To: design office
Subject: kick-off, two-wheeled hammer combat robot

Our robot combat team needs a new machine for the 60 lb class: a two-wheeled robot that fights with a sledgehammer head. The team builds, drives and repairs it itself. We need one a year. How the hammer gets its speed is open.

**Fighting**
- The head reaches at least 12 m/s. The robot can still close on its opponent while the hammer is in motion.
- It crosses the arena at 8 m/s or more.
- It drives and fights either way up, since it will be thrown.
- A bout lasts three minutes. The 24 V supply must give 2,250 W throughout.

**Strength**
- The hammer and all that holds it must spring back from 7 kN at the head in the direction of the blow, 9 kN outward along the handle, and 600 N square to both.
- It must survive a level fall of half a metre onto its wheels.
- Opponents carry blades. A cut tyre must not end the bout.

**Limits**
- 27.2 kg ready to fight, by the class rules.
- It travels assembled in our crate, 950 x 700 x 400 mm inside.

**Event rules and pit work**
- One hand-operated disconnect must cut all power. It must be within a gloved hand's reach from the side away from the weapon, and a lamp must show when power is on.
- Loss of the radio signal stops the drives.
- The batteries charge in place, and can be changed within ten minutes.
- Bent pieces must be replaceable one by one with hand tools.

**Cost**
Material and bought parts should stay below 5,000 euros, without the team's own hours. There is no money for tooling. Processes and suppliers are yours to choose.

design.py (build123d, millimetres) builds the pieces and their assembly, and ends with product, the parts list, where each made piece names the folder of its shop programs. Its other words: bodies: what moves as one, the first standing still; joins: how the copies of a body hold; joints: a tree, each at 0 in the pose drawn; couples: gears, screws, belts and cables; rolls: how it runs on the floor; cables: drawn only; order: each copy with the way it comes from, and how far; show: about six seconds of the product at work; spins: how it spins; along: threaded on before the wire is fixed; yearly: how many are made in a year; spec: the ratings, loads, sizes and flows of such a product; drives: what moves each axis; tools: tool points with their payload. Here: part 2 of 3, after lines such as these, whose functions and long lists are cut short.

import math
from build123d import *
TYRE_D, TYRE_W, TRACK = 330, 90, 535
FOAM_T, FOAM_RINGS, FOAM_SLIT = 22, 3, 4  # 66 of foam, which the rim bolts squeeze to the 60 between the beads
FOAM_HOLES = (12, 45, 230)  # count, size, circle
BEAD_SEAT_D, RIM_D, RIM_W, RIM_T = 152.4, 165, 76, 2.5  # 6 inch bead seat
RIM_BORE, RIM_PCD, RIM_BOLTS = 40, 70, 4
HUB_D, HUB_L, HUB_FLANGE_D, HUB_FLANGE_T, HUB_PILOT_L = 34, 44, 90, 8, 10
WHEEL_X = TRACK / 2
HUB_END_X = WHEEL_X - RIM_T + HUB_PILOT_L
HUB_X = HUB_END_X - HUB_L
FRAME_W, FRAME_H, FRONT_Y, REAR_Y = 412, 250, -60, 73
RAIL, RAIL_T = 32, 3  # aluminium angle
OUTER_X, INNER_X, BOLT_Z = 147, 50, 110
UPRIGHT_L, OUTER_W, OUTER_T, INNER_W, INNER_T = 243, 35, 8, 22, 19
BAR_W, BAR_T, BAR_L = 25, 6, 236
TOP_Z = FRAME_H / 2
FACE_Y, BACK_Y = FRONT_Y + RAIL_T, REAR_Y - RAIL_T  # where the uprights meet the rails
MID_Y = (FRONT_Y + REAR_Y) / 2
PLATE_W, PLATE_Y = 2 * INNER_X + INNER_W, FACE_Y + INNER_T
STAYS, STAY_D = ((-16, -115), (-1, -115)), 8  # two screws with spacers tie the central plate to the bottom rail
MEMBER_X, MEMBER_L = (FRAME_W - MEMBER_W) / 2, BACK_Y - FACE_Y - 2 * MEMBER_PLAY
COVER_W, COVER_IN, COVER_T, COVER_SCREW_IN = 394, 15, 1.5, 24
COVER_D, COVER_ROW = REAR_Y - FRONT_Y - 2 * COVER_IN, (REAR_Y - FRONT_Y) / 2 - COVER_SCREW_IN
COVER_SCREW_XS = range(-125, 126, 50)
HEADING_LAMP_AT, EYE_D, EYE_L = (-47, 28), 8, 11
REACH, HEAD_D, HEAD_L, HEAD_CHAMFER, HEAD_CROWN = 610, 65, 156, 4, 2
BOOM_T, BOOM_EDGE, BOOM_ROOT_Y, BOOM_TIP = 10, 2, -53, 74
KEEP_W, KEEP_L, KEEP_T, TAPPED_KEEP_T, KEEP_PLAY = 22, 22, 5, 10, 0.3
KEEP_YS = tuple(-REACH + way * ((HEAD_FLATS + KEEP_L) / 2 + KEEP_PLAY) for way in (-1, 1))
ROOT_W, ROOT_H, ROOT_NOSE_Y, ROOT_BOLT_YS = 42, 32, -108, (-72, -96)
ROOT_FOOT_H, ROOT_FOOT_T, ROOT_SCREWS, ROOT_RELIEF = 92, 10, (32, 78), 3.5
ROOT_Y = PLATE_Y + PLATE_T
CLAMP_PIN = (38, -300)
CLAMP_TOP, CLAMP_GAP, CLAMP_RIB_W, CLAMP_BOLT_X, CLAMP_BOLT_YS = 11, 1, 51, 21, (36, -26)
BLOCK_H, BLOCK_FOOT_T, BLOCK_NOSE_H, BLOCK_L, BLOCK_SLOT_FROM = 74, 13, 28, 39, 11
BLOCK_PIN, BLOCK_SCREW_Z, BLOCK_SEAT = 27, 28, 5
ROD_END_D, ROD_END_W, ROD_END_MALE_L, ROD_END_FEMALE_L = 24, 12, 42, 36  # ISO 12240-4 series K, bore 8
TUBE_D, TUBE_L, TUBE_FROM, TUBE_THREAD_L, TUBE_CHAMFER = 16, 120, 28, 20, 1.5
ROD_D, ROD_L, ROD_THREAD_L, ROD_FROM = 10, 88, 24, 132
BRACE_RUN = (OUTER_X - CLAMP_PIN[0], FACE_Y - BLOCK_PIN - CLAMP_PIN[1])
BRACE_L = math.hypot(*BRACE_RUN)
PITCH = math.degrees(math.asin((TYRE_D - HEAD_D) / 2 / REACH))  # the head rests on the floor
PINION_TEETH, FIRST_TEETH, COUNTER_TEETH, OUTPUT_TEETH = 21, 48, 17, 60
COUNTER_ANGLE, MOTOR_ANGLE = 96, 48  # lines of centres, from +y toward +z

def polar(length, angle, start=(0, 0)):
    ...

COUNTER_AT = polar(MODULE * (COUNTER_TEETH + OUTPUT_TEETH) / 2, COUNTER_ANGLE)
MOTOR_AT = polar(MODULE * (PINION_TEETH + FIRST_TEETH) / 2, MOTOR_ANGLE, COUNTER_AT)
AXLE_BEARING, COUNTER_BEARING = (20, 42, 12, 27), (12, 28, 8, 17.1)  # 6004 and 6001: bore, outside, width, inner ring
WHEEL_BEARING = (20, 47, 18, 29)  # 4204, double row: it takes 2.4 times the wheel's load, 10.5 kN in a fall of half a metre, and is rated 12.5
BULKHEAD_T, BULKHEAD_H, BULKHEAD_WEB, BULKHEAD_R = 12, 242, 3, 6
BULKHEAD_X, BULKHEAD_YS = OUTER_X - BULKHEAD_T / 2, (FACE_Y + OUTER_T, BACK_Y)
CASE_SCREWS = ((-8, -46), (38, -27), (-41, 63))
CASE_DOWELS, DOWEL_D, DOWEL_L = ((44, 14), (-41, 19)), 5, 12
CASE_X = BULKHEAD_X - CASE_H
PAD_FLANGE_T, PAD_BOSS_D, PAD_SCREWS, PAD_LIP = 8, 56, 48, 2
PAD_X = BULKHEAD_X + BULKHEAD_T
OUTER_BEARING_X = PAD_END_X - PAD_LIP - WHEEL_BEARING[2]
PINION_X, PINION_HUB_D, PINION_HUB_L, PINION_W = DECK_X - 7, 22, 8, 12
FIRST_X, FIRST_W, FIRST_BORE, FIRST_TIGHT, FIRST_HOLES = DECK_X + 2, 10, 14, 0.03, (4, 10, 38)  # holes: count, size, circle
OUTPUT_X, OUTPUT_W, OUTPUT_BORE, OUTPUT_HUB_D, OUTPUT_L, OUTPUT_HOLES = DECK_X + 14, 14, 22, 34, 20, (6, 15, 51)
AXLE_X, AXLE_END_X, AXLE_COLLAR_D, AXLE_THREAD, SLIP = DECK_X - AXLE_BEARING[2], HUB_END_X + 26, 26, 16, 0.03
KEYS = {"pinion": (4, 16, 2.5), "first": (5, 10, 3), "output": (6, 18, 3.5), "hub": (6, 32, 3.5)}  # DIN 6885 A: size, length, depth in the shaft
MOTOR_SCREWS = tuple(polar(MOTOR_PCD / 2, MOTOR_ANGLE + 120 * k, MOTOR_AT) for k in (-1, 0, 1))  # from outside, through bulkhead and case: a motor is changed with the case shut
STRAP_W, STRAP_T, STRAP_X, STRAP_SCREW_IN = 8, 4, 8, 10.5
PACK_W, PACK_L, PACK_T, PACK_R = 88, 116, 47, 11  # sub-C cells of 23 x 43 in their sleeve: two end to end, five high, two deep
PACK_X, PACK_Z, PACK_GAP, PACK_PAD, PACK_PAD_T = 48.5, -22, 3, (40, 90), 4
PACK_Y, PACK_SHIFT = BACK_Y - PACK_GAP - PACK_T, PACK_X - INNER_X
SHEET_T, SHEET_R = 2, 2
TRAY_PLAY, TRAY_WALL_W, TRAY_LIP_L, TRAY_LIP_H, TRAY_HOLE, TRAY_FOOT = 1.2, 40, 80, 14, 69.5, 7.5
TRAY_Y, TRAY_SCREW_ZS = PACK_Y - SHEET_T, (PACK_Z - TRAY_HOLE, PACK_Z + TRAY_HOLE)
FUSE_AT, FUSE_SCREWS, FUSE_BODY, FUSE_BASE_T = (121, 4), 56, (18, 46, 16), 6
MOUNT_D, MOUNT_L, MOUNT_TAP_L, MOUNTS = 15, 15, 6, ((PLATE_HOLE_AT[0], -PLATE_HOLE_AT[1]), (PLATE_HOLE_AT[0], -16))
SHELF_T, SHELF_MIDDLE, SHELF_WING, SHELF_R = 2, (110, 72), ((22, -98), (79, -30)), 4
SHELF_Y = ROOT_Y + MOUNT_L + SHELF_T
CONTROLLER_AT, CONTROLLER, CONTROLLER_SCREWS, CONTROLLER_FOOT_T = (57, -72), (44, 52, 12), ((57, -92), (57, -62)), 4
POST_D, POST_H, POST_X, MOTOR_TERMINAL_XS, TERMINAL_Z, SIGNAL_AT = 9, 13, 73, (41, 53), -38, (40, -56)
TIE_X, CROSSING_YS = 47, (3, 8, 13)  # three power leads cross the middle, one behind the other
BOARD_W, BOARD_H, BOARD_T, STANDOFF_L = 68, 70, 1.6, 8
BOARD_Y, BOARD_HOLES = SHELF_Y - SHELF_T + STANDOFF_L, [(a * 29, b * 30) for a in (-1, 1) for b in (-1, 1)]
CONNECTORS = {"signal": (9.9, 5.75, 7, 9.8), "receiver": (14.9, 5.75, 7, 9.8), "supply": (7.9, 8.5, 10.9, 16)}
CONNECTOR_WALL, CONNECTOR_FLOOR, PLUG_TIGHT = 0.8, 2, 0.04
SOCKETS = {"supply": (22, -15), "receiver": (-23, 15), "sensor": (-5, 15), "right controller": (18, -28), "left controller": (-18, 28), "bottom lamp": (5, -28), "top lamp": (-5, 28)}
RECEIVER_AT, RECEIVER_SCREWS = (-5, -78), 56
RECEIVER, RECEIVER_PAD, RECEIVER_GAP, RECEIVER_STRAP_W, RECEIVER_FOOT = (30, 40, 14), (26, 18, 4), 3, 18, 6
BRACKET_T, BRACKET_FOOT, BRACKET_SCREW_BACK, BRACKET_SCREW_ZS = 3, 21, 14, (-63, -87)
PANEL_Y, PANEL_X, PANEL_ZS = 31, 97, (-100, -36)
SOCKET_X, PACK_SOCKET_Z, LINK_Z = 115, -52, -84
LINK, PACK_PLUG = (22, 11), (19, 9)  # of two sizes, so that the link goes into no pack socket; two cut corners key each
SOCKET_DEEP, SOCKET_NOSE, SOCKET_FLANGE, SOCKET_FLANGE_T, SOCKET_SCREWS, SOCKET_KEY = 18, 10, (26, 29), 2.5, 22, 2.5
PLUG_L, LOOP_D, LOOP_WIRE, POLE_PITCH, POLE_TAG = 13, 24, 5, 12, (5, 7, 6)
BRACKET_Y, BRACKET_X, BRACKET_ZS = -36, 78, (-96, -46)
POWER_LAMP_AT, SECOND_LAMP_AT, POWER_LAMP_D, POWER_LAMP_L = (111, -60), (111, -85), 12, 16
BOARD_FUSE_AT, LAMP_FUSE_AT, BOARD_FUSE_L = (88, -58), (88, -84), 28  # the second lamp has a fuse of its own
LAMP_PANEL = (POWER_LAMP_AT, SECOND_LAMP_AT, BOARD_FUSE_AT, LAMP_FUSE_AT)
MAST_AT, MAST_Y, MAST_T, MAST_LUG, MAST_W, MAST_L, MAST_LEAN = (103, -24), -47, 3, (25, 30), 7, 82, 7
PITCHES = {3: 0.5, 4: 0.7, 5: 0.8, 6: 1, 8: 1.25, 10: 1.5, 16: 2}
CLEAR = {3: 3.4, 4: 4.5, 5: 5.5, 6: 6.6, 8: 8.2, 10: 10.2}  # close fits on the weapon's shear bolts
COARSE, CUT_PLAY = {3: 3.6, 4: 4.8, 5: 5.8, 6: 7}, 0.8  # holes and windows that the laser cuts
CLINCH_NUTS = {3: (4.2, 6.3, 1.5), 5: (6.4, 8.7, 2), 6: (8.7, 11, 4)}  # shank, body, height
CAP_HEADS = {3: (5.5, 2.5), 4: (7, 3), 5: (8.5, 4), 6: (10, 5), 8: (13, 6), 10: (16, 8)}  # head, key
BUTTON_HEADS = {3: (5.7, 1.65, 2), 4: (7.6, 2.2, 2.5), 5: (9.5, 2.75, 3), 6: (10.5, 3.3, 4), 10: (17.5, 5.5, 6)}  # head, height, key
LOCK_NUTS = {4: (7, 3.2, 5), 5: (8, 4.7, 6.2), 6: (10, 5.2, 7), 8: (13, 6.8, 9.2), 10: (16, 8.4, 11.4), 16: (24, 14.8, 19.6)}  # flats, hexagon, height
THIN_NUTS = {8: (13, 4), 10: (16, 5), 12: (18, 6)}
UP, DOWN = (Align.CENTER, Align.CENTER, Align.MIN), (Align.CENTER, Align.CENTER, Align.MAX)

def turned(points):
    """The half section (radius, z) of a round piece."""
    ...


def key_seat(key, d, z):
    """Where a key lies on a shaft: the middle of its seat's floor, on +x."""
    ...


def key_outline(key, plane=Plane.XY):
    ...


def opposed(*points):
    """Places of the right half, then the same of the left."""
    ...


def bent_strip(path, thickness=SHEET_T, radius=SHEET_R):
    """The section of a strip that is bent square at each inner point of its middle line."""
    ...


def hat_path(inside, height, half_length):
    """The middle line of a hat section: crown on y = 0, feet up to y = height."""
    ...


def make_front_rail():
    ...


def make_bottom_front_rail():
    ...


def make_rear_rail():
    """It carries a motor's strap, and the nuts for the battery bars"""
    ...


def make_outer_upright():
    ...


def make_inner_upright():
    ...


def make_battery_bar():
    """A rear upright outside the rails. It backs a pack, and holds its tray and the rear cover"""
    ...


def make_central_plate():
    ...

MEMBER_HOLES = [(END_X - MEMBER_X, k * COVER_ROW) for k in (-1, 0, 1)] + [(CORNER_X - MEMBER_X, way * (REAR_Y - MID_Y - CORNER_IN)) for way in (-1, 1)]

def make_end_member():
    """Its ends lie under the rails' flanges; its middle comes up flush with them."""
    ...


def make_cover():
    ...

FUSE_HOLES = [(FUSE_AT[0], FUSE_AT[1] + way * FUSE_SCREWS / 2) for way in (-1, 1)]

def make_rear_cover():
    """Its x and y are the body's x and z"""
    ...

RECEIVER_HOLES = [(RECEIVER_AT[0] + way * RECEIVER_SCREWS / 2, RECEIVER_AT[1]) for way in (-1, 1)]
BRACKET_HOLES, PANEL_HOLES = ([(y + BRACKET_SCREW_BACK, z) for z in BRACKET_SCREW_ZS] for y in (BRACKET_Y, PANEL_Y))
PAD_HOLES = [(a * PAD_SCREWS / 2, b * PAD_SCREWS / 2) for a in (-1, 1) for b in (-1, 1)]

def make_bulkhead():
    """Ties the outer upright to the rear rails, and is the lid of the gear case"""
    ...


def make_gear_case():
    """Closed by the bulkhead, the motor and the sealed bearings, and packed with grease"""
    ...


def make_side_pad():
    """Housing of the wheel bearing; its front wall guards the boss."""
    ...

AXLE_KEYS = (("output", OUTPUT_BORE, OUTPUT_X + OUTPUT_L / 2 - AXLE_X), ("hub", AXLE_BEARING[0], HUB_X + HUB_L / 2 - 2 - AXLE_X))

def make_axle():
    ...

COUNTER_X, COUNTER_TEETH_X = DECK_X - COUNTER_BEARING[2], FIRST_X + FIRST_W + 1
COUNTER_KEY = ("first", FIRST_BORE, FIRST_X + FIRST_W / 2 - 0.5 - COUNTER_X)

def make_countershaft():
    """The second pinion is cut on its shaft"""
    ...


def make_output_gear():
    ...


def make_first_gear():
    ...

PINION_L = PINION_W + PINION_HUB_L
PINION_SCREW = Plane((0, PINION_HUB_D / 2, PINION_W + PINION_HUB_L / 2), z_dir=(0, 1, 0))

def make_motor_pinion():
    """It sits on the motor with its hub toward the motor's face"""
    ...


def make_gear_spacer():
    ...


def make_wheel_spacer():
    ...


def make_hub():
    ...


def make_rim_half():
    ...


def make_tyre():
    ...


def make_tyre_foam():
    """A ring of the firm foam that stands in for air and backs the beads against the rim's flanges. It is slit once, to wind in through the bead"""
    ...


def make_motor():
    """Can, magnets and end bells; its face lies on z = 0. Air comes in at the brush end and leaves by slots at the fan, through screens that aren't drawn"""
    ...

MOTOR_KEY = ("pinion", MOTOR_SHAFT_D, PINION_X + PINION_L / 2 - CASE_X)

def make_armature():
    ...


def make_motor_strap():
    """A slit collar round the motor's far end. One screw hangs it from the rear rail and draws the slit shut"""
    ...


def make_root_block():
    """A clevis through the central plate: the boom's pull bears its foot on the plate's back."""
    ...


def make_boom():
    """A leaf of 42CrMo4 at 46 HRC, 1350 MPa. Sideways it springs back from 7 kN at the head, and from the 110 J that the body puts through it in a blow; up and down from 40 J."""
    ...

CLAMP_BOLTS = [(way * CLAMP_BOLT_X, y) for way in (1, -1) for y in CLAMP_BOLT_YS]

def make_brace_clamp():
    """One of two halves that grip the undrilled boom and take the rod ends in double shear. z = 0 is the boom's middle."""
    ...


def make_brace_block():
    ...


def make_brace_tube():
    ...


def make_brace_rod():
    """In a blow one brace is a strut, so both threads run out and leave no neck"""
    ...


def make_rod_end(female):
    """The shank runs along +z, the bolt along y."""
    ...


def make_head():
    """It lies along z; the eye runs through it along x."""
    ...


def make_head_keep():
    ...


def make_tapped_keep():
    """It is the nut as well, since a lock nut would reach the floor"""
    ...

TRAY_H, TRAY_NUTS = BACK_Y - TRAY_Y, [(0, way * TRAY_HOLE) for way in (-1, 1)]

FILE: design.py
def make_battery_tray():
    """A hat with a lip at each side, which holds its pack to the rear cover and the bar"""
    width, length, lip = PACK_W + TRAY_PLAY, PACK_L + TRAY_PLAY, (PACK_W + TRAY_PLAY + SHEET_T) / 2
    with BuildPart() as tray:
        with BuildSketch(), Locations((PACK_SHIFT, 0)):
            RectangleRounded(width - 2 * SHEET_R, length - 2 * SHEET_R, 3)
        extrude(amount=SHEET_T)
        extrude(Plane.YZ * bent_strip(hat_path(length, TRAY_H, TRAY_HOLE + TRAY_FOOT)), amount=TRAY_WALL_W / 2, both=True)
        lips = [(PACK_SHIFT + x, z) for x, z in ((-lip, TRAY_LIP_H), (-lip, SHEET_T / 2), (lip, SHEET_T / 2), (lip, TRAY_LIP_H))]
        extrude(Plane.XZ * bent_strip(lips), amount=TRAY_LIP_L / 2, both=True)
        with Locations(*TRAY_NUTS):
            Hole(CLINCH_NUTS[5][0] / 2)
    return tray.part


def make_battery_pad():
    with BuildPart() as pad:
        with BuildSketch():
            RectangleRounded(*PACK_PAD, 3)
        extrude(amount=PACK_PAD_T)
    return pad.part


def make_battery_pack():
    """Twenty sub-C cells in shrink sleeve. Its back is plain; both leads leave one side and end in one keyed plug"""
    with BuildPart() as pack:
        Box(PACK_W, PACK_L, PACK_T, align=UP)
        fillet(pack.edges().filter_by(Axis.X), PACK_R)
        fillet(pack.edges().group_by(Axis.X)[0] + pack.edges().group_by(Axis.X)[-1], 2)
    return pack.part


CONTROLLER_NUTS = opposed(*CONTROLLER_SCREWS)


def make_shelf():
    """Its x and y are the body's x and z, and its back lies on z = 0. It passes between the motors"""
    (x0, y0), (x1, y1) = SHELF_WING
    with BuildPart() as shelf:
        with BuildSketch() as sheet:
            Rectangle(*SHELF_MIDDLE)
            with Locations(*opposed(((x0 + x1) / 2, (y0 + y1) / 2))):
                Rectangle(x1 - x0, y1 - y0)
            fillet(sheet.vertices(), SHELF_R)
            with Locations(*opposed(*MOUNTS)):
                Circle(COARSE[4] / 2, mode=Mode.SUBTRACT)
        extrude(amount=SHELF_T)
        with Locations(*CONTROLLER_NUTS, *BOARD_HOLES):
            Hole(CLINCH_NUTS[3][0] / 2)
    return shelf.part


def make_speed_controller():
    """Its base lies on z = 0. Fins, posts and terminal screws all look to the rear, at the open back of the frame"""
    width, height, depth = CONTROLLER
    on_it = lambda *places, level=0: Locations(*[(x - CONTROLLER_AT[0], CONTROLLER_AT[1] - z, level) for x, z in places])
    with BuildPart() as controller:
        Box(width, height, depth, align=UP)
        with on_it((44, -82)), GridLocations(5, 0, 4, 1):
            Box(2, 30, depth + 6, align=UP)
        with on_it(*[(x, TERMINAL_Z - 5) for x in MOTOR_TERMINAL_XS]):
            Box(10, 10, depth, align=UP)
        with on_it((POST_X, PACK_SOCKET_Z), (POST_X, LINK_Z)):
            Cylinder(POST_D / 2, depth + POST_H, align=UP)
        with on_it(*CONTROLLER_SCREWS, level=depth):
            CounterBoreHole(CLEAR[3] / 2, 7 / 2, depth - CONTROLLER_FOOT_T)
    return controller.part


def make_rubber_mount():
    with BuildPart() as mount:
        Cylinder(MOUNT_D / 2, MOUNT_L, align=UP)
        with Locations((0, 0, 0), (0, 0, MOUNT_L)):
            Hole(4 / 2, MOUNT_TAP_L)
    return mount.part


def make_cable_tie(width, near, far):
    """An adhesive saddle with its tie, round cables that run along y between the heights near and far"""
    with BuildPart() as tie:
        Box(12, 12, 1.4, align=UP)
        with BuildSketch(Plane.XZ):
            Rectangle(4, near, align=(Align.CENTER, Align.MIN))
            with Locations((0, (near + far) / 2)):
                RectangleRounded(width + 2, far - near + 2, 2)
                RectangleRounded(width, far - near, 1, mode=Mode.SUBTRACT)
        extrude(amount=2, both=True)
    return tie.part


def make_control_board():
    """Mixes the radio's sticks with the heading, and times both motors within each turn. Its tall parts are staked with silicone"""
    with BuildPart() as board:
        with BuildSketch():
            RectangleRounded(BOARD_W, BOARD_H, 3)
            with Locations(*BOARD_HOLES):
                Circle(3.2 / 2, mode=Mode.SUBTRACT)
            with Locations((SOCKETS["supply"][0], -SOCKETS["supply"][1])), GridLocations(3.96, 0, 2, 1):  # the stout pins of the JST VH
                Circle(1.7 / 2, mode=Mode.SUBTRACT)
        extrude(amount=BOARD_T)
    return board.part


def connector_outline(kind, wall=0):
    """Two cut corners key it."""
    length, width = CONNECTORS[kind][:2]
    return keyed(length - 2 * wall, width - 2 * wall, 1)


def keyed(length, width, corner):
    with BuildSketch() as outline:
        Rectangle(length, width)
        chamfer(outline.vertices().group_by(Axis.X)[0], corner)
    return outline.sketch


def make_board_socket(kind):
    """Without its pins"""
    with BuildPart() as socket:
        extrude(connector_outline(kind), amount=CONNECTORS[kind][2])
        extrude(Pos(0, 0, CONNECTOR_FLOOR) * connector_outline(kind, CONNECTOR_WALL), amount=CONNECTORS[kind][2], mode=Mode.SUBTRACT)
    return socket.part


def make_board_plug(kind):
    with BuildPart() as plug:
        extrude(Pos(0, 0, CONNECTOR_FLOOR) * connector_outline(kind, CONNECTOR_WALL - PLUG_TIGHT / 2), amount=CONNECTORS[kind][3] - CONNECTOR_FLOOR)
    return plug.part


def make_fuse():
    """A bolt-down fuse in its covered holder, with two tapped inserts in the base"""
    with BuildPart() as holder:
        with BuildSketch():
            RectangleRounded(FUSE_BODY[0] + 2, FUSE_SCREWS + 10, 4)
        extrude(amount=FUSE_BASE_T)
        Box(*FUSE_BODY, align=UP)
        with GridLocations(0, FUSE_SCREWS, 1, 2):
            Hole(4 / 2)
    return holder.part


def make_board_fuse():
    """A panel holder with a screw cap; its tags are left out"""
    with BuildPart() as holder:
        Cylinder(15 / 2, 10, align=UP)
        chamfer(holder.edges().group_by(Axis.Z)[-1], 1)
        Cylinder(POWER_LAMP_D / 2, BOARD_FUSE_L, align=DOWN)
        with Locations((0, 0, 10)):
            Box(1.2, 10, 2, align=DOWN, mode=Mode.SUBTRACT)
    return holder.part


def make_receiver():
    with BuildPart() as receiver:
        Box(*RECEIVER, align=UP)
        fillet(receiver.edges().filter_by(Axis.Z), 2)
    return receiver.part


def make_receiver_pad():
    with BuildPart() as pad:
        with BuildSketch():
            RectangleRounded(*RECEIVER_PAD[:2], 3)
        extrude(amount=RECEIVER_PAD[2])
    return pad.part


RECEIVER_STRAP_H, RECEIVER_STRAP_INSIDE = RECEIVER[2] + 2 * RECEIVER_GAP + SHEET_T, RECEIVER[0] + 2


def make_receiver_strap():
    with BuildPart() as strap:
        extrude(Plane.XZ * bent_strip(hat_path(RECEIVER_STRAP_INSIDE, RECEIVER_STRAP_H, RECEIVER_SCREWS / 2 + RECEIVER_FOOT)), amount=RECEIVER_STRAP_W / 2, both=True)
        with GridLocations(RECEIVER_SCREWS, 0, 2, 1):
            Hole(COARSE[4] / 2)
    return strap.part


BRACKET_EDGE = BULKHEAD_X - 2 * BRACKET_T  # where the bend begins
LINK_THREADS, SENSOR_THREADS = ([(SOCKET_X, z + way * SOCKET_SCREWS / 2) for z in heights for way in (-1, 1)] for heights in ((PACK_SOCKET_Z, LINK_Z), (PACK_SOCKET_Z,)))


def lamp_face(edge):
    """The flat face of the bracket for both lamps and their fuses, as far as x = edge."""
    with BuildSketch() as face:
        with Locations((BRACKET_X, BRACKET_ZS[0])):
            Rectangle(edge - BRACKET_X, BRACKET_ZS[1] - BRACKET_ZS[0], align=(Align.MIN, Align.MIN))
        fillet(face.vertices().group_by(Axis.X)[0], 2)
        with Locations(*LAMP_PANEL):
            Circle((POWER_LAMP_D + CUT_PLAY) / 2, mode=Mode.SUBTRACT)
    return face.sketch


def panel_face(edge, link):
    """The flat face of a rear bracket: a pack's socket, and under it the link's or the beacon sensor."""
    with BuildSketch() as face:
        with Locations((PANEL_X, PANEL_ZS[0])):
            Rectangle(edge - PANEL_X, PANEL_ZS[1] - PANEL_ZS[0], align=(Align.MIN, Align.MIN))
        for z, (width, height) in [(PACK_SOCKET_Z, PACK_PLUG)] + [(LINK_Z, LINK)] * link:
            with Locations((SOCKET_X, z)):
                Rectangle(width + CUT_PLAY, height + CUT_PLAY, mode=Mode.SUBTRACT)
        if not link:
            with Locations((SOCKET_X, LINK_Z)):
                Circle((EYE_D + CUT_PLAY) / 2, mode=Mode.SUBTRACT)
    return face.sketch


def make_bracket(face, heights, threads=()):
    """Its x and y are the body's x and z; its front lies on z = 0, and its foot goes back along the bulkhead."""
    wall = BULKHEAD_X - BRACKET_T / 2
    with BuildPart() as bracket:
        extrude(face, amount=-BRACKET_T)
        foot = bent_strip([(wall - 2 * BRACKET_T, -BRACKET_T / 2), (wall, -BRACKET_T / 2), (wall, -BRACKET_FOOT)], BRACKET_T, BRACKET_T)
        extrude(Plane.XZ.offset(-sum(heights) / 2) * foot, amount=(heights[1] - heights[0]) / 2, both=True)
        with Locations(*[Plane((BULKHEAD_X, z, -BRACKET_SCREW_BACK), z_dir=(1, 0, 0)) for z in BRACKET_SCREW_ZS]):
            Hole(COARSE[4] / 2, BRACKET_T)
        for at in threads:
            with Locations(at):
                Hole(3 / 2, BRACKET_T)
    return bracket.part


def make_lamp_bracket():
    return make_bracket(lamp_face(BRACKET_EDGE), BRACKET_ZS)


def make_link_bracket():
    return make_bracket(panel_face(BRACKET_EDGE, True), PANEL_ZS, LINK_THREADS)


def make_sensor_bracket():
    return make_bracket(panel_face(BRACKET_EDGE, False), PANEL_ZS, SENSOR_THREADS)


def nose_outline(size, tight=0):
    return keyed(size[0] - 2 + tight, size[1] - 2 + tight, SOCKET_KEY)


def make_power_socket(size):
    """Two shrouded poles in a panel flange, with their solder cups behind"""
    with BuildPart() as socket:
        Box(*size, SOCKET_DEEP - POLE_TAG[2], align=DOWN)
        with GridLocations(POLE_PITCH, 0, 2, 1):
            Box(*POLE_TAG[:2], SOCKET_DEEP, align=DOWN)
        with BuildSketch():
            RectangleRounded(*SOCKET_FLANGE, 3)
            with GridLocations(0, SOCKET_SCREWS, 1, 2):
                Circle(CLEAR[3] / 2, mode=Mode.SUBTRACT)
        extrude(amount=SOCKET_FLANGE_T)
        extrude(Pos(0, 0, SOCKET_FLANGE_T) * nose_outline(size), amount=-SOCKET_NOSE, mode=Mode.SUBTRACT)
    return socket.part


def make_power_plug(size):
    with BuildPart() as plug:
        extrude(nose_outline(size, PLUG_TIGHT), amount=0.2 - SOCKET_NOSE)
        extrude(keyed(*size, SOCKET_KEY), amount=PLUG_L)
    return plug.part


def make_link_plug():
    """A loop of wire bridges its two poles. A gloved finger hooks it out rearward, away from the hammer, with 40 N"""
    with BuildPart() as plug:
        add(make_power_plug(LINK))
        with Locations((0, 0, PLUG_L + LOOP_D / 2 + 0.5)):
            Torus((LOOP_D + LOOP_WIRE) / 2, LOOP_WIRE / 2, rotation=(90, 0, 0))
    return plug.part


def make_panel_light(d, length, bezel, height):
    """A threaded panel lamp or sensor, with its lens sunk in the bezel."""
    with BuildPart() as light:
        Cylinder(bezel / 2, height, align=UP)
        chamfer(light.edges().group_by(Axis.Z)[-1], height / 6)
        Cylinder(d / 2, length, align=DOWN)
        with Locations((0, 0, height)):
            Hole(0.3 * bezel, height / 3)
    return light.part


def mast_outline():
    with BuildSketch() as outline:
        with Locations((MAST_LUG[0] / 2 - MAST_W, 0)):
            RectangleRounded(*MAST_LUG, 3)
        with Locations(Pos(-MAST_W / 2 + 0.5, 0) * Rot(0, 0, MAST_LEAN)):
            SlotOverall(MAST_L, MAST_W, rotation=90, align=(Align.MAX, Align.CENTER))
        Circle(CLEAR[4] / 2, mode=Mode.SUBTRACT)
    return outline.sketch


def make_aerial_mast():
    """The aerial wire is taped along it, in the open bay and off the metal; the tape is left out"""
    with BuildPart() as mast:
        extrude(mast_outline(), amount=MAST_T)
    return mast.part


# ======== Standard parts

def make_cap_screw(d, length):
    head, key = CAP_HEADS[d]
    with BuildPart() as screw:
        Cylinder(head / 2, d, align=UP)
        chamfer(screw.edges().group_by(Axis.Z)[-1], d / 12)
        Cylinder(d / 2, length, align=DOWN)
        with BuildSketch(Plane.XY.offset(d)):
            RegularPolygon(key / 2, 6, major_radius=False)
        extrude(amount=-0.55 * d, mode=Mode.SUBTRACT)
    return screw.part


def make_button_screw(d, length):
    head, height, key = BUTTON_HEADS[d]
    with BuildPart() as screw:
        revolve(turned([(0, -length), (d / 2, -length), (d / 2, 0), (head / 2, 0), (head / 2, 0.15 * height), (0.43 * head, 0.5 * height), (0.25 * head, height), (0, height)]), Axis.Z)
        with BuildSketch(Plane.XY.offset(height)):
            RegularPolygon(key / 2, 6, major_radius=False)
        extrude(amount=-0.6 * height, mode=Mode.SUBTRACT)
    return screw.part


def make_clinch_nut(d):
    shank, body, height = CLINCH_NUTS[d]
    with BuildPart() as nut:
        Cylinder(body / 2, height, align=UP)
        Cylinder(shank / 2, 0.9, align=DOWN)
        Hole(d / 2)
    return nut.part


def make_nut(d, flats, hexagon, height=None):
    with BuildPart() as nut:
        with BuildSketch():
            RegularPolygon(flats / 2, 6, major_radius=False)
        extrude(amount=hexagon)
        if height:
            Cylinder(0.46 * flats, height, align=UP)
        Hole(d / 2)
    return nut.part


def make_lock_nut(d):
    return make_nut(d, *LOCK_NUTS[d])


def make_thin_nut(d):
    return make_nut(d, *THIN_NUTS[d])


def make_ring(inside, outside, length):
    """A washer, a spacer, a standoff or one ring of a bearing."""
    with BuildPart() as ring:
        Cylinder(outside / 2, length, align=UP)
        Hole(inside / 2)
    return ring.part


def make_inner_ring(bearing):
    return make_ring(bearing[0], bearing[3], bearing[2])


def make_outer_ring(bearing):
    return make_ring(bearing[3] + 0.1, bearing[1], bearing[2])


def make_pin(d, length, align=UP):
    """A dowel or a set screw."""
    with BuildPart() as pin:
        Cylinder(d / 2, length, align=align)
        chamfer(pin.edges().filter_by(GeomType.CIRCLE), d / 10)
    return pin.part


def make_key(key):
    with BuildPart() as part:
        extrude(key_outline(key), amount=KEYS[key][0])
    return part.part


# ======== Places

BODY = Pos(0, 0, TYRE_D / 2) * Rot(PITCH, 0, 0)
RIGHT, LEFT = SIDES = BODY, BODY * Rot(0, 180, 0)
FLIP = Rot(180, 0, 0)


def outward(x, at=(0, 0), turn=0):
    return Plane.YZ.location * Pos(*at, x) * Rot(0, 0, turn)


def forward(x, y, z):
    return Pos(x, y, z) * Rot(90, 0, 0)


def backward(x, y, z):
    return Pos(x, y, z) * Rot(-90, 0, 0)


def meshed(line, turn, count, other):
    """The turn of a gear of `other` teeth that meshes, along the line of centres, with one of `count` teeth."""
    return line + 180 - (180 - (line - turn) * count) / other


COUNTER_TURN = meshed(COUNTER_ANGLE, 0, OUTPUT_TEETH, COUNTER_TEETH)
MOTOR_TURN = meshed(MOTOR_ANGLE, COUNTER_TURN, FIRST_TEETH, PINION_TEETH)
AXLE, COUNTER, ARMATURE = outward(AXLE_X), outward(COUNTER_X, COUNTER_AT, COUNTER_TURN), outward(CASE_X, MOTOR_AT, MOTOR_TURN)
PINION = outward(PINION_X + PINION_L, MOTOR_AT, MOTOR_TURN) * FLIP
RIM_HOLES = [polar(RIM_PCD / 2, 45 + 360 * k / RIM_BOLTS) for k in range(RIM_BOLTS)]
FRONT_RAIL = Plane((0, FRONT_Y, TOP_Z), x_dir=(1, 0, 0), z_dir=(0, 1, 0)).location
REAR_RAIL = Plane((0, REAR_Y, TOP_Z), x_dir=(-1, 0, 0), z_dir=(0, -1, 0)).location
TRAY = backward(INNER_X, TRAY_Y, PACK_Z)
PANEL_BACK_Y, SOCKET_Y = PANEL_Y + BRACKET_T, BOARD_Y + BOARD_T
LINK_PLACE, PACK_SOCKET_PLACE = (backward(SOCKET_X, PANEL_BACK_Y, z) for z in (LINK_Z, PACK_SOCKET_Z))
SIGNAL_SOCKETS = ("right controller", "left controller", "bottom lamp", "top lamp", "sensor")
BOARD = backward(0, BOARD_Y, 0)
BRACE = Plane((*CLAMP_PIN, 0), x_dir=(BRACE_RUN[1], -BRACE_RUN[0], 0), z_dir=(*BRACE_RUN, 0)).location
ENDS = [side * Pos(0, MID_Y, 0) * turn for side in SIDES for turn in (Rot(0, 0, 0), Rot(0, 0, 180))]


def toward_head(x, y):
    return Plane((x, y, 0), x_dir=(0, -1, 0), z_dir=(-1, 0, 0)).location


def on_board(*sockets):
    return [backward(x, SOCKET_Y, z) for x, z in map(SOCKETS.get, sockets)]


def pair(part, *places):
    """The copies of the right half, then those of the left."""
    return [side * place * part for side in SIDES for place in places]


def each(part, *places, side=BODY):
    return [side * place * part for place in places]


if __name__ == "__main__":
    rear_rail, cover, clamp, rim = make_rear_rail(), make_cover(), make_brace_clamp(), make_rim_half()
    nut_4, nut_5, nut_6, nut_8, nut_10 = (make_lock_nut(d) for d in (4, 5, 6, 8, 10))
    counter_bearings = outward(COUNTER_X, COUNTER_AT), outward(BULKHEAD_X, COUNTER_AT)
    receiver = outward(BULKHEAD_X, RECEIVER_AT) * FLIP
    web_places = [(RIGHT, BRACKET_T, at) for at in BRACKET_HOLES + PANEL_HOLES] + [(LEFT, SHEET_T, at) for at in RECEIVER_HOLES] + [(LEFT, BRACKET_T, at) for at in PANEL_HOLES]
    socket_screws = [(RIGHT, at) for at in LINK_THREADS] + [(LEFT, at) for at in SENSOR_THREADS]
    assembly = Compound(children=[
        RIGHT * FRONT_RAIL * make_front_rail(),  # Front rail-1
        LEFT * FRONT_RAIL * make_bottom_front_rail(),  # Bottom front rail-1
        RIGHT * REAR_RAIL * rear_rail,  # Top rear rail-1
        LEFT * REAR_RAIL * rear_rail,  # Bottom rear rail-1
        *pair(make_outer_upright(), backward(OUTER_X, FACE_Y, 0)),  # Outer upright
        *pair(make_inner_upright(), backward(INNER_X, FACE_Y, 0)),  # Inner upright
        *pair(make_battery_bar(), backward(INNER_X, REAR_Y, 0)),  # Battery bar
        BODY * forward(0, ROOT_Y, 0) * make_central_plate(),  # Central plate-1
        *each(make_end_member(), *[end * Pos(MEMBER_X, 0, TOP_Z - RAIL_T) for end in ENDS], side=Pos()),  # End member
        RIGHT * Pos(0, MID_Y, TOP_Z) * cover,  # Top cover-1
        LEFT * Pos(0, MID_Y, TOP_Z) * cover,  # Bottom cover-1
        BODY * forward(0, REAR_Y, 0) * make_rear_cover(),  # Rear cover-1
        *pair(make_button_screw(6, 25), *[forward(OUTER_X, FRONT_Y, z) for z in (BOLT_Z, -BOLT_Z)]),  # Outer rail bolt
        *pair(make_button_screw(6, 35), *[forward(INNER_X, y, z) for y, z in ((FRONT_Y, BOLT_Z), (FACE_Y, 0), (FRONT_Y, -BOLT_Z))]),  # Inner rail bolt
        *pair(nut_6, *[backward(INNER_X, ROOT_Y, z) for z in (BOLT_Z, 0, -BOLT_Z)]),  # Plate nut
        *each(make_ring(4.3, STAY_D, INNER_T), *[backward(x, FACE_Y, z) for x, z in STAYS]),  # Stay spacer
        *each(make_button_screw(4, 35), *[forward(x, FRONT_Y, z) for x, z in STAYS]),  # Stay screw
        *each(nut_4, *[backward(x, ROOT_Y, z) for x, z in STAYS]),  # Stay nut
        *pair(make_button_screw(6, 16), *[backward(OUTER_X, REAR_Y, z) for z in (BOLT_Z, -BOLT_Z)]),  # Rear rail bolt
        *pair(make_button_screw(6, 16), *[backward(INNER_X, REAR_Y + BAR_T, z) for z in (BOLT_Z, -BOLT_Z)]),  # Bar bolt
        *pair(make_clinch_nut(6), *[forward(way * INNER_X, BACK_Y, BOLT_Z) for way in (1, -1)]),  # Rail nut
        *each(make_button_screw(5, 10), *[end * Pos(MEMBER_X + x, y, TOP_Z) for end in ENDS for x, y in MEMBER_HOLES[3:]], side=Pos()),  # Corner screw
        *each(make_cap_screw(5, 10), *[end * Pos(MEMBER_X + x, y, TOP_Z + COVER_T) for end in ENDS for x, y in MEMBER_HOLES[:3]], side=Pos()),  # End screw
        *pair(make_button_screw(3, 6), *[Pos(x, MID_Y + way * COVER_ROW, TOP_Z + COVER_T) for way in (-1, 1) for x in COVER_SCREW_XS]),  # Cover screw

        *pair(make_bulkhead(), outward(BULKHEAD_X)),  # Bulkhead
        *pair(make_gear_case(), outward(CASE_X)),  # Gear case
        *pair(make_side_pad(), outward(PAD_X)),  # Side pad
        *pair(make_pin(DOWEL_D, DOWEL_L), *[outward(BULKHEAD_X - DOWEL_L / 2, at) for at in CASE_DOWELS]),  # Case dowel
        *pair(make_cap_screw(5, 16), *[outward(OUTER_X, at) for at in CASE_SCREWS]),  # Case screw
        *pair(make_cap_screw(6, 20), *[outward(PAD_X + PAD_FLANGE_T, at) for at in PAD_HOLES]),  # Pad screw
        *pair(make_outer_ring(AXLE_BEARING), AXLE),  # Axle bearing outer ring
        *pair(make_inner_ring(AXLE_BEARING), AXLE),  # Axle bearing inner ring
        *pair(make_outer_ring(WHEEL_BEARING), outward(OUTER_BEARING_X)),  # Wheel bearing outer ring
        *pair(make_inner_ring(WHEEL_BEARING), outward(OUTER_BEARING_X)),  # Wheel bearing inner ring
        *pair(make_outer_ring(COUNTER_BEARING), *counter_bearings),  # Counter bearing outer ring
        *pair(make_inner_ring(COUNTER_BEARING), *counter_bearings),  # Counter bearing inner ring
        *pair(make_motor(), outward(CASE_X, MOTOR_AT)),  # Motor
        *pair(make_armature(), ARMATURE),  # Armature
        *pair(make_cap_screw(5, 55), *[outward(BULKHEAD_X + BULKHEAD_WEB, at) for at in MOTOR_SCREWS]),  # Motor screw
        *pair(make_motor_strap(), outward(STRAP_X, MOTOR_AT)),  # Motor strap
        *pair(make_button_screw(4, 25), Pos(STRAP_X, REAR_Y - STRAP_SCREW_IN, TOP_Z)),  # Strap screw
        *pair(make_key("pinion"), ARMATURE * key_seat(*MOTOR_KEY).location),  # Pinion key
        *pair(make_motor_pinion(), PINION),  # Motor pinion
        *pair(make_pin(4, 5, DOWN), PINION * PINION_SCREW.location),  # Pinion set screw
        *pair(make_countershaft(), COUNTER),  # Countershaft
        *pair(make_key("first"), COUNTER * key_seat(*COUNTER_KEY).location),  # First gear key
        *pair(make_first_gear(), outward(FIRST_X, COUNTER_AT, COUNTER_TURN)),  # First gear
        *pair(make_axle(), AXLE),  # Axle
        *pair(make_key("output"), AXLE * key_seat(*AXLE_KEYS[0]).location),  # Output gear key
        *pair(make_output_gear(), outward(OUTPUT_X)),  # Output gear
        *pair(make_gear_spacer(), outward(OUTPUT_X + OUTPUT_L)),  # Gear spacer
        *pair(make_wheel_spacer(), outward(OUTER_BEARING_X + WHEEL_BEARING[2])),  # Wheel spacer
        *pair(make_key("hub"), AXLE * key_seat(*AXLE_KEYS[1]).location),  # Hub key
        *pair(make_hub(), outward(HUB_X)),  # Hub
        *pair(rim, outward(WHEEL_X) * FLIP),  # Inner rim half
        *pair(rim, outward(WHEEL_X)),  # Outer rim half
        *pair(make_tyre(), outward(WHEEL_X)),  # Tyre
        *pair(make_tyre_foam(), *[outward(WHEEL_X + (n - FOAM_RINGS / 2) * FOAM_T, turn=n * (360 + 360 / FOAM_HOLES[0]) / FOAM_RINGS) for n in range(FOAM_RINGS)]),  # Tyre foam
        *pair(make_cap_screw(8, 25), *[outward(WHEEL_X + RIM_T, at) for at in RIM_HOLES]),  # Rim bolt
        *pair(nut_8, *[outward(WHEEL_X - RIM_T - HUB_FLANGE_T, at) * FLIP for at in RIM_HOLES]),  # Rim nut
        *pair(make_ring(17, 30, 3), outward(HUB_END_X)),  # Axle washer
        *pair(make_lock_nut(AXLE_THREAD), outward(HUB_END_X + 3)),  # Axle nut

        BODY * toward_head(0, ROOT_Y) * make_root_block(),  # Root block-1
        *pair(make_button_screw(5, 16), *[forward(way * ROOT_SCREWS[0] / 2, PLATE_Y, ROOT_SCREWS[1] / 2) for way in (-1, 1)]),  # Root block screw
        BODY * Pos(0, BOOM_ROOT_Y, 0) * Rot(0, 0, -90) * make_boom(),  # Boom-1
        *each(make_cap_screw(10, 45), *[Pos(0, y, ROOT_H / 2) for y in ROOT_BOLT_YS]),  # Root bolt
        *each(nut_10, *[Pos(0, y, -ROOT_H / 2) * FLIP for y in ROOT_BOLT_YS]),  # Root nut
        BODY * toward_head(0, -REACH) * make_head(),  # Head-1
        *each(make_head_keep(), *[Pos(0, y, BOOM_T / 2) for y in KEEP_YS]),  # Head keep
        *each(make_tapped_keep(), *[Pos(0, y, -BOOM_T / 2) * FLIP for y in KEEP_YS]),  # Tapped keep
        *each(make_button_screw(10, 25), *[Pos(0, y, BOOM_T / 2 + KEEP_T) for y in KEEP_YS]),  # Head bolt
        *pair(clamp, Pos(0, CLAMP_PIN[1], 0)),  # Brace clamp
        *each(make_button_screw(5, 30), *[Pos(x, CLAMP_PIN[1] + y, CLAMP_TOP) for x, y in CLAMP_BOLTS]),  # Clamp bolt
        *each(nut_5, *[Pos(x, CLAMP_PIN[1] + y, -CLAMP_TOP) * FLIP for x, y in CLAMP_BOLTS]),  # Clamp nut
        *pair(make_brace_block(), toward_head(OUTER_X, FACE_Y)),  # Brace block
        *pair(make_cap_screw(6, 25), *[forward(OUTER_X, FACE_Y - BLOCK_SEAT, way * BLOCK_SCREW_Z) for way in (-1, 1)]),  # Block screw
        *pair(make_rod_end(False), BRACE),  # Male rod end
        *pair(make_brace_tube(), BRACE * Pos(0, 0, TUBE_FROM)),  # Brace tube

        *pair(make_brace_rod(), BRACE * Pos(0, 0, ROD_FROM)),  # Brace rod
        *pair(make_rod_end(True), BRACE * Pos(0, 0, BRACE_L) * FLIP),  # Female rod end
        *pair(make_thin_nut(8), *[BRACE * Pos(0, 0, z) for z in (TUBE_FROM - THIN_NUTS[8][1], BRACE_L - ROD_END_FEMALE_L - THIN_NUTS[8][1])]),  # Brace lock nut
        *pair(make_thin_nut(ROD_D), BRACE * Pos(0, 0, TUBE_FROM + TUBE_L)),  # Tube lock nut
        *each(make_cap_screw(8, 35), *[Pos(way * CLAMP_PIN[0], CLAMP_PIN[1], CLAMP_TOP) for way in (1, -1)]),  # Clamp pin bolt
        *each(make_cap_screw(8, 40), *[Pos(way * OUTER_X, FACE_Y - BLOCK_PIN, BLOCK_NOSE_H / 2) for way in (1, -1)]),  # Block pin bolt
        *each(nut_8, *[Pos(way * x, y, -z) * FLIP for x, y, z in ((*CLAMP_PIN, CLAMP_TOP), (OUTER_X, FACE_Y - BLOCK_PIN, BLOCK_NOSE_H / 2)) for way in (1, -1)]),  # Pin nut

        *pair(make_battery_tray(), TRAY),  # Battery tray
        *pair(make_clinch_nut(5), *[TRAY * Pos(*at, TRAY_H - SHEET_T) * FLIP for at in TRAY_NUTS]),  # Tray nut
        *pair(make_button_screw(5, 16), *[backward(INNER_X, REAR_Y + BAR_T, z) for z in TRAY_SCREW_ZS]),  # Tray screw
        *pair(make_battery_pack(), backward(PACK_X, PACK_Y, PACK_Z)),  # Battery pack
        *pair(make_battery_pad(), forward(PACK_X, BACK_Y, PACK_Z)),  # Battery pad
        *pair(make_fuse(), forward(FUSE_AT[0], BACK_Y, FUSE_AT[1])),  # Fuse
        *pair(make_button_screw(4, 8), *[backward(x, REAR_Y, z) for x, z in FUSE_HOLES]),  # Fuse screw

        *pair(make_rubber_mount(), *[backward(x, ROOT_Y, z) for x, z in MOUNTS]),  # Rubber mount
        *pair(make_button_screw(4, 10), *[forward(x, PLATE_Y, z) for x, z in MOUNTS]),  # Mount screw
        BODY * forward(0, SHELF_Y, 0) * make_shelf(),  # Shelf-1
        *pair(make_button_screw(4, 6), *[backward(x, SHELF_Y, z) for x, z in MOUNTS]),  # Shelf screw
        *pair(make_clinch_nut(3), *[forward(x, SHELF_Y - SHELF_T, z) for x, z in CONTROLLER_SCREWS]),  # Shelf nut
        *pair(make_cable_tie(4.2, CROSSING_YS[0] - 2.1 - SHELF_Y, CROSSING_YS[-1] + 2.1 - SHELF_Y), backward(TIE_X, SHELF_Y, 0) * Rot(0, 0, 90)),  # Power cable tie
        *pair(make_speed_controller(), backward(CONTROLLER_AT[0], SHELF_Y, CONTROLLER_AT[1])),  # Speed controller
        *pair(make_cap_screw(3, 8), *[backward(x, SHELF_Y + CONTROLLER_FOOT_T, z) for x, z in CONTROLLER_SCREWS]),  # Controller screw
        *each(make_ring(3, CLINCH_NUTS[3][0], STANDOFF_L), *[BOARD * Pos(*at, -STANDOFF_L) for at in BOARD_HOLES]),  # Standoff
        BODY * BOARD * make_control_board(),  # Control board-1
        *each(make_cap_screw(3, 6), *[BOARD * Pos(*at, BOARD_T) for at in BOARD_HOLES]),  # Board screw
        *each(make_board_socket("signal"), *on_board(*SIGNAL_SOCKETS)),  # Signal socket
        *each(make_board_plug("signal"), *on_board(*SIGNAL_SOCKETS)),  # Signal plug
        *each(make_board_socket("receiver"), *on_board("receiver")),  # Receiver socket
        *each(make_board_plug("receiver"), *on_board("receiver")),  # Receiver plug
        *each(make_board_socket("supply"), *on_board("supply")),  # Supply socket
        *each(make_board_plug("supply"), *on_board("supply")),  # Supply plug

        LEFT * receiver * Pos(0, 0, RECEIVER_GAP) * make_receiver(),  # Receiver-1
        *each(make_receiver_pad(), receiver, receiver * Pos(0, 0, RECEIVER[2] + 2 * RECEIVER_GAP) * FLIP, side=LEFT),  # Receiver pad
        LEFT * outward(BULKHEAD_X - RECEIVER_STRAP_H, RECEIVER_AT) * make_receiver_strap(),  # Receiver strap-1
        RIGHT * forward(0, BRACKET_Y, 0) * make_lamp_bracket(),  # Lamp bracket-1
        RIGHT * forward(0, PANEL_Y, 0) * make_link_bracket(),  # Link bracket-1
        LEFT * forward(0, PANEL_Y, 0) * make_sensor_bracket(),  # Sensor bracket-1
        *[side * outward(BULKHEAD_X - t, at) * FLIP * screw for screw in [make_cap_screw(4, 14)] for side, t, at in web_places],  # Web screw
        *[side * outward(BULKHEAD_X + BULKHEAD_WEB, at) * nut_4 for side, _, at in web_places],  # Web nut
        RIGHT * LINK_PLACE * make_power_socket(LINK),  # Link socket-1
        RIGHT * LINK_PLACE * Pos(0, 0, SOCKET_FLANGE_T) * make_link_plug(),  # Link plug-1
        *pair(make_power_socket(PACK_PLUG), PACK_SOCKET_PLACE),  # Pack socket
        *pair(make_power_plug(PACK_PLUG), PACK_SOCKET_PLACE * Pos(0, 0, SOCKET_FLANGE_T)),  # Pack plug
        *[side * backward(x, PANEL_BACK_Y + SOCKET_FLANGE_T, z) * screw for screw in [make_cap_screw(3, 6)] for side, (x, z) in socket_screws],  # Socket screw
        *each(make_panel_light(POWER_LAMP_D, POWER_LAMP_L, 24, 12), *[forward(x, BRACKET_Y, z) for x, z in (POWER_LAMP_AT, SECOND_LAMP_AT)]),  # Power lamp
        RIGHT * forward(BOARD_FUSE_AT[0], BRACKET_Y, BOARD_FUSE_AT[1]) * make_board_fuse(),  # Board fuse-1
        RIGHT * forward(LAMP_FUSE_AT[0], BRACKET_Y, LAMP_FUSE_AT[1]) * make_board_fuse(),  # Lamp fuse-1
        *each(make_thin_nut(POWER_LAMP_D), *[backward(x, BRACKET_Y + BRACKET_T, z) for x, z in LAMP_PANEL]),  # Panel nut
        LEFT * backward(SOCKET_X, PANEL_BACK_Y, LINK_Z) * make_panel_light(EYE_D, EYE_L, 10, 2),  # Beacon sensor-1
        LEFT * forward(SOCKET_X, PANEL_Y, LINK_Z) * make_thin_nut(EYE_D),  # Sensor nut-1
        *pair(make_panel_light(EYE_D, EYE_L, 10, 2), Pos(*HEADING_LAMP_AT, TOP_Z + COVER_T)),  # Heading lamp
        *pair(make_thin_nut(EYE_D), Pos(*HEADING_LAMP_AT, TOP_Z) * FLIP),  # Eye nut
        LEFT * forward(MAST_AT[0], MAST_Y, MAST_AT[1]) * Rot(0, 0, 180) * make_aerial_mast(),  # Aerial mast-1
        LEFT * forward(MAST_AT[0], MAST_Y - MAST_T, MAST_AT[1]) * make_button_screw(4, 10),  # Mast screw-1
    ])


# ======== The product

def spot(point, side=BODY):
    return [round(v, 2) for v in (side * Pos(*point)).position]


def way(vector, side=BODY):
    return [round(v, 5) for v in ((side * Pos(*vector)).position - side.position).normalized()]


def all_of(name, count):
    return [f"{name}-{k + 1}" for k in range(count)]


def half(k, *names):
    """The copies of the right (0) or left (1) half; (name, n) where a half has n of them."""
    return [f"{name}-{k * count + n + 1}" for name, count in (item if isinstance(item, tuple) else (item, 1) for item in names) for n in range(count)]


def put(copies, origin=(0, 0, 1), travel=40, side=BODY):
    return {"put": [copies] if isinstance(copies, str) else copies, "from": way(origin, side), "travel": travel}


def cable(d, finish, corners, side=BODY):
    """Straight runs between the corners, bent at a little over three diameters."""
    points, radius = [Vector(p) for p in corners], 3.06 * d
    runs = [(b - a).normalized() for a, b in zip(points, points[1:])]
    through = [(points[0], runs[0])]
    for corner, a, b in zip(points[1:], runs, runs[1:]):
        angle = math.radians(a.get_angle(b))
        lead, bulge = radius * math.tan(angle / 2), radius * (1 / math.cos(angle / 2) - 1)
        through += [(corner - a * lead, a), (corner + (b - a).normalized() * bulge, a + b), (corner + b * lead, b)]
    through.append((points[-1], runs[-1]))
    through = [(p, t) for (p, t), (q, _) in zip(through, through[1:]) if (q - p).length > 0.4 * d or p is points[0]] + through[-1:]
    return {"d": d, "finish": finish, "through": [["body", spot(p, side), way(t, side)] for p, t in through]}


def made(folder, material, finish):
    return {"folder": folder, "material": material, "finish": finish}


def bought(name, finish=None, **more):
    return {"bought": name, **({"finish": finish} if finish else {}), **more}


def thread(male, d, start, end, pitch=None):
    return {"male": male, "d": d, "pitch": pitch or PITCHES[d], "from": list(start), "to": list(end)}


ALU, HARD_ALU, SHEET_ALU, STEEL, GEAR_STEEL = "aluminium 6061-T6", "aluminium 7075-T6", "aluminium 5052-H32", "alloy steel 42CrMo4", "case-hardening steel 16MnCr5"
TITANIUM, STAINLESS, ACETAL = "titanium grade 2", "stainless steel 304", "acetal (POM)"
BARE, ANODISED, BLACK, ZINC, RED = "aluminium", "#26262a anodised aluminium", "blackened steel", "zinc steel", "#c0281e plastic"
DULL, NAMES, RIM_HALVES = "#4c4a50 anodised aluminium", ("right", "left"), ("Inner rim half", "Outer rim half")
MOTOR = "brushed rare-earth DC motor 24 V, 0.1 ohm, 4800 rpm free, class H, with fan and screened vents, 76 x 96, keyed 12 shaft"
WHEEL_BEARING_UNIT, ROD_END = "sealed double-row ball bearing 4204, 20 x 47 x 18", "heavy-duty rod end of heat-treated alloy steel, 30 kN static, M8"
LINK_UNIT = "removable power link 120 A, 180 A for 10 s, with keyed panel socket"
RATIO = OUTPUT_TEETH / COUNTER_TEETH * FIRST_TEETH / PINION_TEETH
WHEEL_SPEED = round(4800 * 6 / RATIO)  # 595 rpm unloaded: 10 m/s straight; on the spot 367 rpm without slip, and about 255 with the tyres scrubbing

PIECES = {
    "Front rail": made("front_rail", ALU, BARE), "Bottom front rail": made("bottom_front_rail", ALU, BARE),
    "Top rear rail": made("rear_rail", ALU, "#8a4036 anodised aluminium"), "Bottom rear rail": made("rear_rail", ALU, BARE),
    "Outer upright": made("outer_upright", ALU, BARE), "Inner upright": made("inner_upright", ALU, BARE),
    "Battery bar": made("battery_bar", ALU, BARE), "Central plate": made("central_plate", ALU, BARE), "End member": made("end_member", ALU, BARE),
    "Top cover": made("cover", ALU, "#d2b23c paint"), "Bottom cover": made("cover", ALU, "light grey paint"), "Rear cover": made("rear_cover", "PC", "#2c2c32 plastic"),
    "Bulkhead": made("bulkhead", ALU, ANODISED), "Gear case": made("gear_case", ALU, ANODISED), "Side pad": made("side_pad", ALU, BARE),
    "Motor pinion": made("motor_pinion", GEAR_STEEL, "steel"), "First gear": made("first_gear", GEAR_STEEL, "steel"),
    "Countershaft": made("countershaft", GEAR_STEEL, "steel"), "Output gear": made("output_gear", GEAR_STEEL, "steel"),
    "Axle": made("axle", STEEL, "steel"), "Gear spacer": made("gear_spacer", HARD_ALU, BARE), "Wheel spacer": made("wheel_spacer", HARD_ALU, ANODISED), "Hub": made("hub", ALU, ANODISED),
    "Tyre foam": made("tyre_foam", "foam", "black foam"),
    "Root block": made("root_block", HARD_ALU, DULL), "Boom": made("boom", STEEL, "steel"), "Brace clamp": made("brace_clamp", HARD_ALU, BARE),
    "Brace block": made("brace_block", HARD_ALU, ANODISED), "Brace tube": made("brace_tube", TITANIUM, "#d0d0d4 polished titanium"), "Brace rod": made("brace_rod", STEEL, ZINC),
    "Head": made("head", STEEL, BLACK), "Head keep": made("head_keep", STAINLESS, "stainless steel"), "Tapped keep": made("tapped_keep", STAINLESS, "stainless steel"),
    "Battery tray": made("battery_tray", SHEET_ALU, BARE), "Battery pad": made("battery_pad", "foam", "black foam"),
    "Motor strap": made("motor_strap", ALU, BARE), "Shelf": made("shelf", SHEET_ALU, ANODISED),
    "Lamp bracket": made("lamp_bracket", SHEET_ALU, BARE), "Link bracket": made("link_bracket", SHEET_ALU, ANODISED), "Sensor bracket": made("sensor_bracket", SHEET_ALU, ANODISED),
    "Receiver strap": made("receiver_strap", SHEET_ALU, BARE), "Receiver pad": made("receiver_pad", "foam", "black foam"),
    "Aerial mast": made("aerial_mast", ACETAL, "white plastic"), "Control board": made("control_board", "FR4", "green"),

    "Tyre": bought("ribbed barrow tyre 13 x 3.50-6", "black rubber", material="rubber", grams=1200),
    **{name: bought("split rim half, 6 inch, spun aluminium, 4 bolts on 70", finish, material=SHEET_ALU, grams=230) for name, finish in zip(RIM_HALVES, (DULL, BARE))},
    "Motor": bought(MOTOR, "black paint", material="steel", grams=1000, threads=[thread(False, 5, (y - MOTOR_AT[0], z - MOTOR_AT[1], 0), (y - MOTOR_AT[0], z - MOTOR_AT[1], -10)) for y, z in MOTOR_SCREWS]),
    "Armature": bought(MOTOR, "steel", material="steel", grams=650),
    "Axle bearing outer ring": bought("BEARING 6004"), "Axle bearing inner ring": bought("BEARING 6004"),
    "Wheel bearing outer ring": bought(WHEEL_BEARING_UNIT, "steel", material="bearing steel 100Cr6", grams=95),
    "Wheel bearing inner ring": bought(WHEEL_BEARING_UNIT, "steel", material="bearing steel 100Cr6", grams=45),
    "Counter bearing outer ring": bought("BEARING 6001"), "Counter bearing inner ring": bought("BEARING 6001"),
    **{name: bought(f"parallel key DIN 6885 A {KEYS[key][0]}x{KEYS[key][0]}x{KEYS[key][1]}", "steel", material="steel C45")
       for name, key in (("Pinion key", "pinion"), ("First gear key", "first"), ("Output gear key", "output"), ("Hub key", "hub"))},
    "Male rod end": bought(f"{ROD_END} male", ZINC, material=STEEL, grams=33, threads=[thread(True, 8, (0, 0, ROD_END_MALE_L), (0, 0, ROD_END_MALE_L - 25))]),
    "Female rod end": bought(f"{ROD_END} female", BLACK, material=STEEL, grams=44, threads=[thread(False, 8, (0, 0, ROD_END_FEMALE_L), (0, 0, ROD_END_FEMALE_L - 16))]),
    "Battery pack": bought("NiMH battery pack 24 V 3 Ah, 20 high-rate sub-C cells, with leads", "#3c3450 plastic", grams=1200),
    "Speed controller": bought("reversible motor controller 24 V (36 at most), 80 A for 10 s and then 47 A, isolated input, brakes by shorting, stops on loss of signal", "#6a6478 plastic", grams=150),
    "Rubber mount": bought("rubber bobbin 15 x 15, M4 female both ends", "black rubber", material="rubber", grams=7,
                           threads=[thread(False, 4, (0, 0, 0), (0, 0, MOUNT_TAP_L)), thread(False, 4, (0, 0, MOUNT_L), (0, 0, MOUNT_L - MOUNT_TAP_L))]),
    "Stay spacer": bought("round spacer 4.3 x 8 x 19, aluminium", BARE, material=ALU, grams=2),
    "Fuse": bought("MIDI fuse 50 A 32 V, slow, in covered holder", "black plastic", grams=35,
                   threads=[thread(False, 4, (0, way * FUSE_SCREWS / 2, 0), (0, way * FUSE_SCREWS / 2, FUSE_BASE_T)) for way in (-1, 1)]),
    **{name: bought(f"ceramic fuse {amps} A, 5 x 20, in panel holder, M12", "#7a2018 plastic", grams=8, threads=[thread(True, POWER_LAMP_D, (0, 0, 0), (0, 0, -POWER_LAMP_L), 1)])
       for name, amps in (("Board fuse", 2), ("Lamp fuse", 0.5))},
    "Pack socket": bought("polarised two-pole panel socket 60 A, 120 A for 10 s", "#d8b020 plastic", grams=8),
    "Pack plug": bought("polarised two-pole plug 60 A, 120 A for 10 s", "#d8b020 plastic", grams=5),
    **{f"{name} {part}": bought(f"JST {series} {part}, keyed", "white plastic", material="PA6", grams=0.5) for part in ("socket", "plug")
       for name, series in (("Signal", "XH 3-way"), ("Receiver", "XH 5-way"), ("Supply", "VH 2-way latching"))},
    "Receiver": bought("radio receiver 5 V, 3 channels, with fail-safe", "black plastic", grams=25),
    "Link socket": bought(LINK_UNIT, "black plastic", grams=10), "Link plug": bought(LINK_UNIT, RED, grams=12),
    "Power lamp": bought("panel LED lamp 24 V 20 mA, M12", "#c8c0b0 plastic", inside="#402820 plastic", grams=12, threads=[thread(True, POWER_LAMP_D, (0, 0, 0), (0, 0, -POWER_LAMP_L), 1)]),
    "Heading lamp": bought("green LED 2.1 V 20 mA in panel holder, M8", "black plastic", inside="green plastic", grams=3, threads=[thread(True, EYE_D, (0, 0, 0), (0, 0, -EYE_L), 1)]),
    "Beacon sensor": bought("infrared beacon sensor 5 V 2 mA, narrow beam along its axis, M8", "black plastic", grams=3, threads=[thread(True, EYE_D, (0, 0, 0), (0, 0, -EYE_L), 1)]),
    **{name: bought(size, BLACK) for name, size in {
        "Outer rail bolt": "ISO7380 M6x25", "Inner rail bolt": "ISO7380 M6x35", "Rear rail bolt": "ISO7380 M6x16", "Bar bolt": "ISO7380 M6x16", "Corner screw": "ISO7380 M5x10", "End screw": "ISO4762 M5x10",
        "Case screw": "ISO4762 M5x16", "Pad screw": "ISO4762 M6x20", "Motor screw": "ISO4762 M5x55", "Strap screw": "ISO7380 M4x25", "Pinion set screw": "ISO4026 M4x5",
        "Root block screw": "ISO7380 M5x16", "Root bolt": "ISO4762 M10x45", "Clamp bolt": "ISO7380 M5x30", "Block screw": "ISO4762 M6x25", "Clamp pin bolt": "ISO4762 M8x35",
        "Block pin bolt": "ISO4762 M8x40", "Controller screw": "ISO4762 M3x8", "Board screw": "ISO4762 M3x6", "Web screw": "ISO4762 M4x14", "Socket screw": "ISO4762 M3x6",
        "Mast screw": "ISO7380 M4x10", "Tray screw": "ISO7380 M5x16", "Fuse screw": "ISO7380 M4x8", "Mount screw": "ISO7380 M4x10", "Shelf screw": "ISO7380 M4x6"}.items()},
    **{name: bought(size, ZINC) for name, size in {
        "Cover screw": "ISO7380 M3x6", "Stay screw": "ISO7380 M4x35", "Stay nut": "ISO10511 M4", "Rim bolt": "ISO4762 M8x25", "Head bolt": "ISO7380 M10x25",
        "Plate nut": "ISO7040 M6", "Rim nut": "ISO7040 M8", "Axle nut": "ISO7040 M16", "Root nut": "ISO7040 M10", "Clamp nut": "ISO7040 M5",
        "Pin nut": "ISO7040 M8", "Web nut": "ISO10511 M4", "Brace lock nut": "ISO4035 M8", "Tube lock nut": "ISO4035 M10", "Panel nut": "ISO4035 M12x1", "Eye nut": "ISO4035 M8x1", "Sensor nut": "ISO4035 M8x1",
        "Axle washer": "ISO7089 M16", "Case dowel": "ISO2338 5x12", "Standoff": "STANDOFF M3x8", "Rail nut": "CLINCH M6", "Tray nut": "CLINCH M5", "Shelf nut": "CLINCH M3"}.items()},
    "Power cable tie": bought("cable tie on adhesive saddle 12 x 12", "black plastic", material="PA6", grams=1),
}

REAR_RAILS = ("Top rear rail-1", "Bottom rear rail-1")
BODIES, JOINS, JOINTS, COUPLES, DRIVES = {"body": []}, [], [], [], []
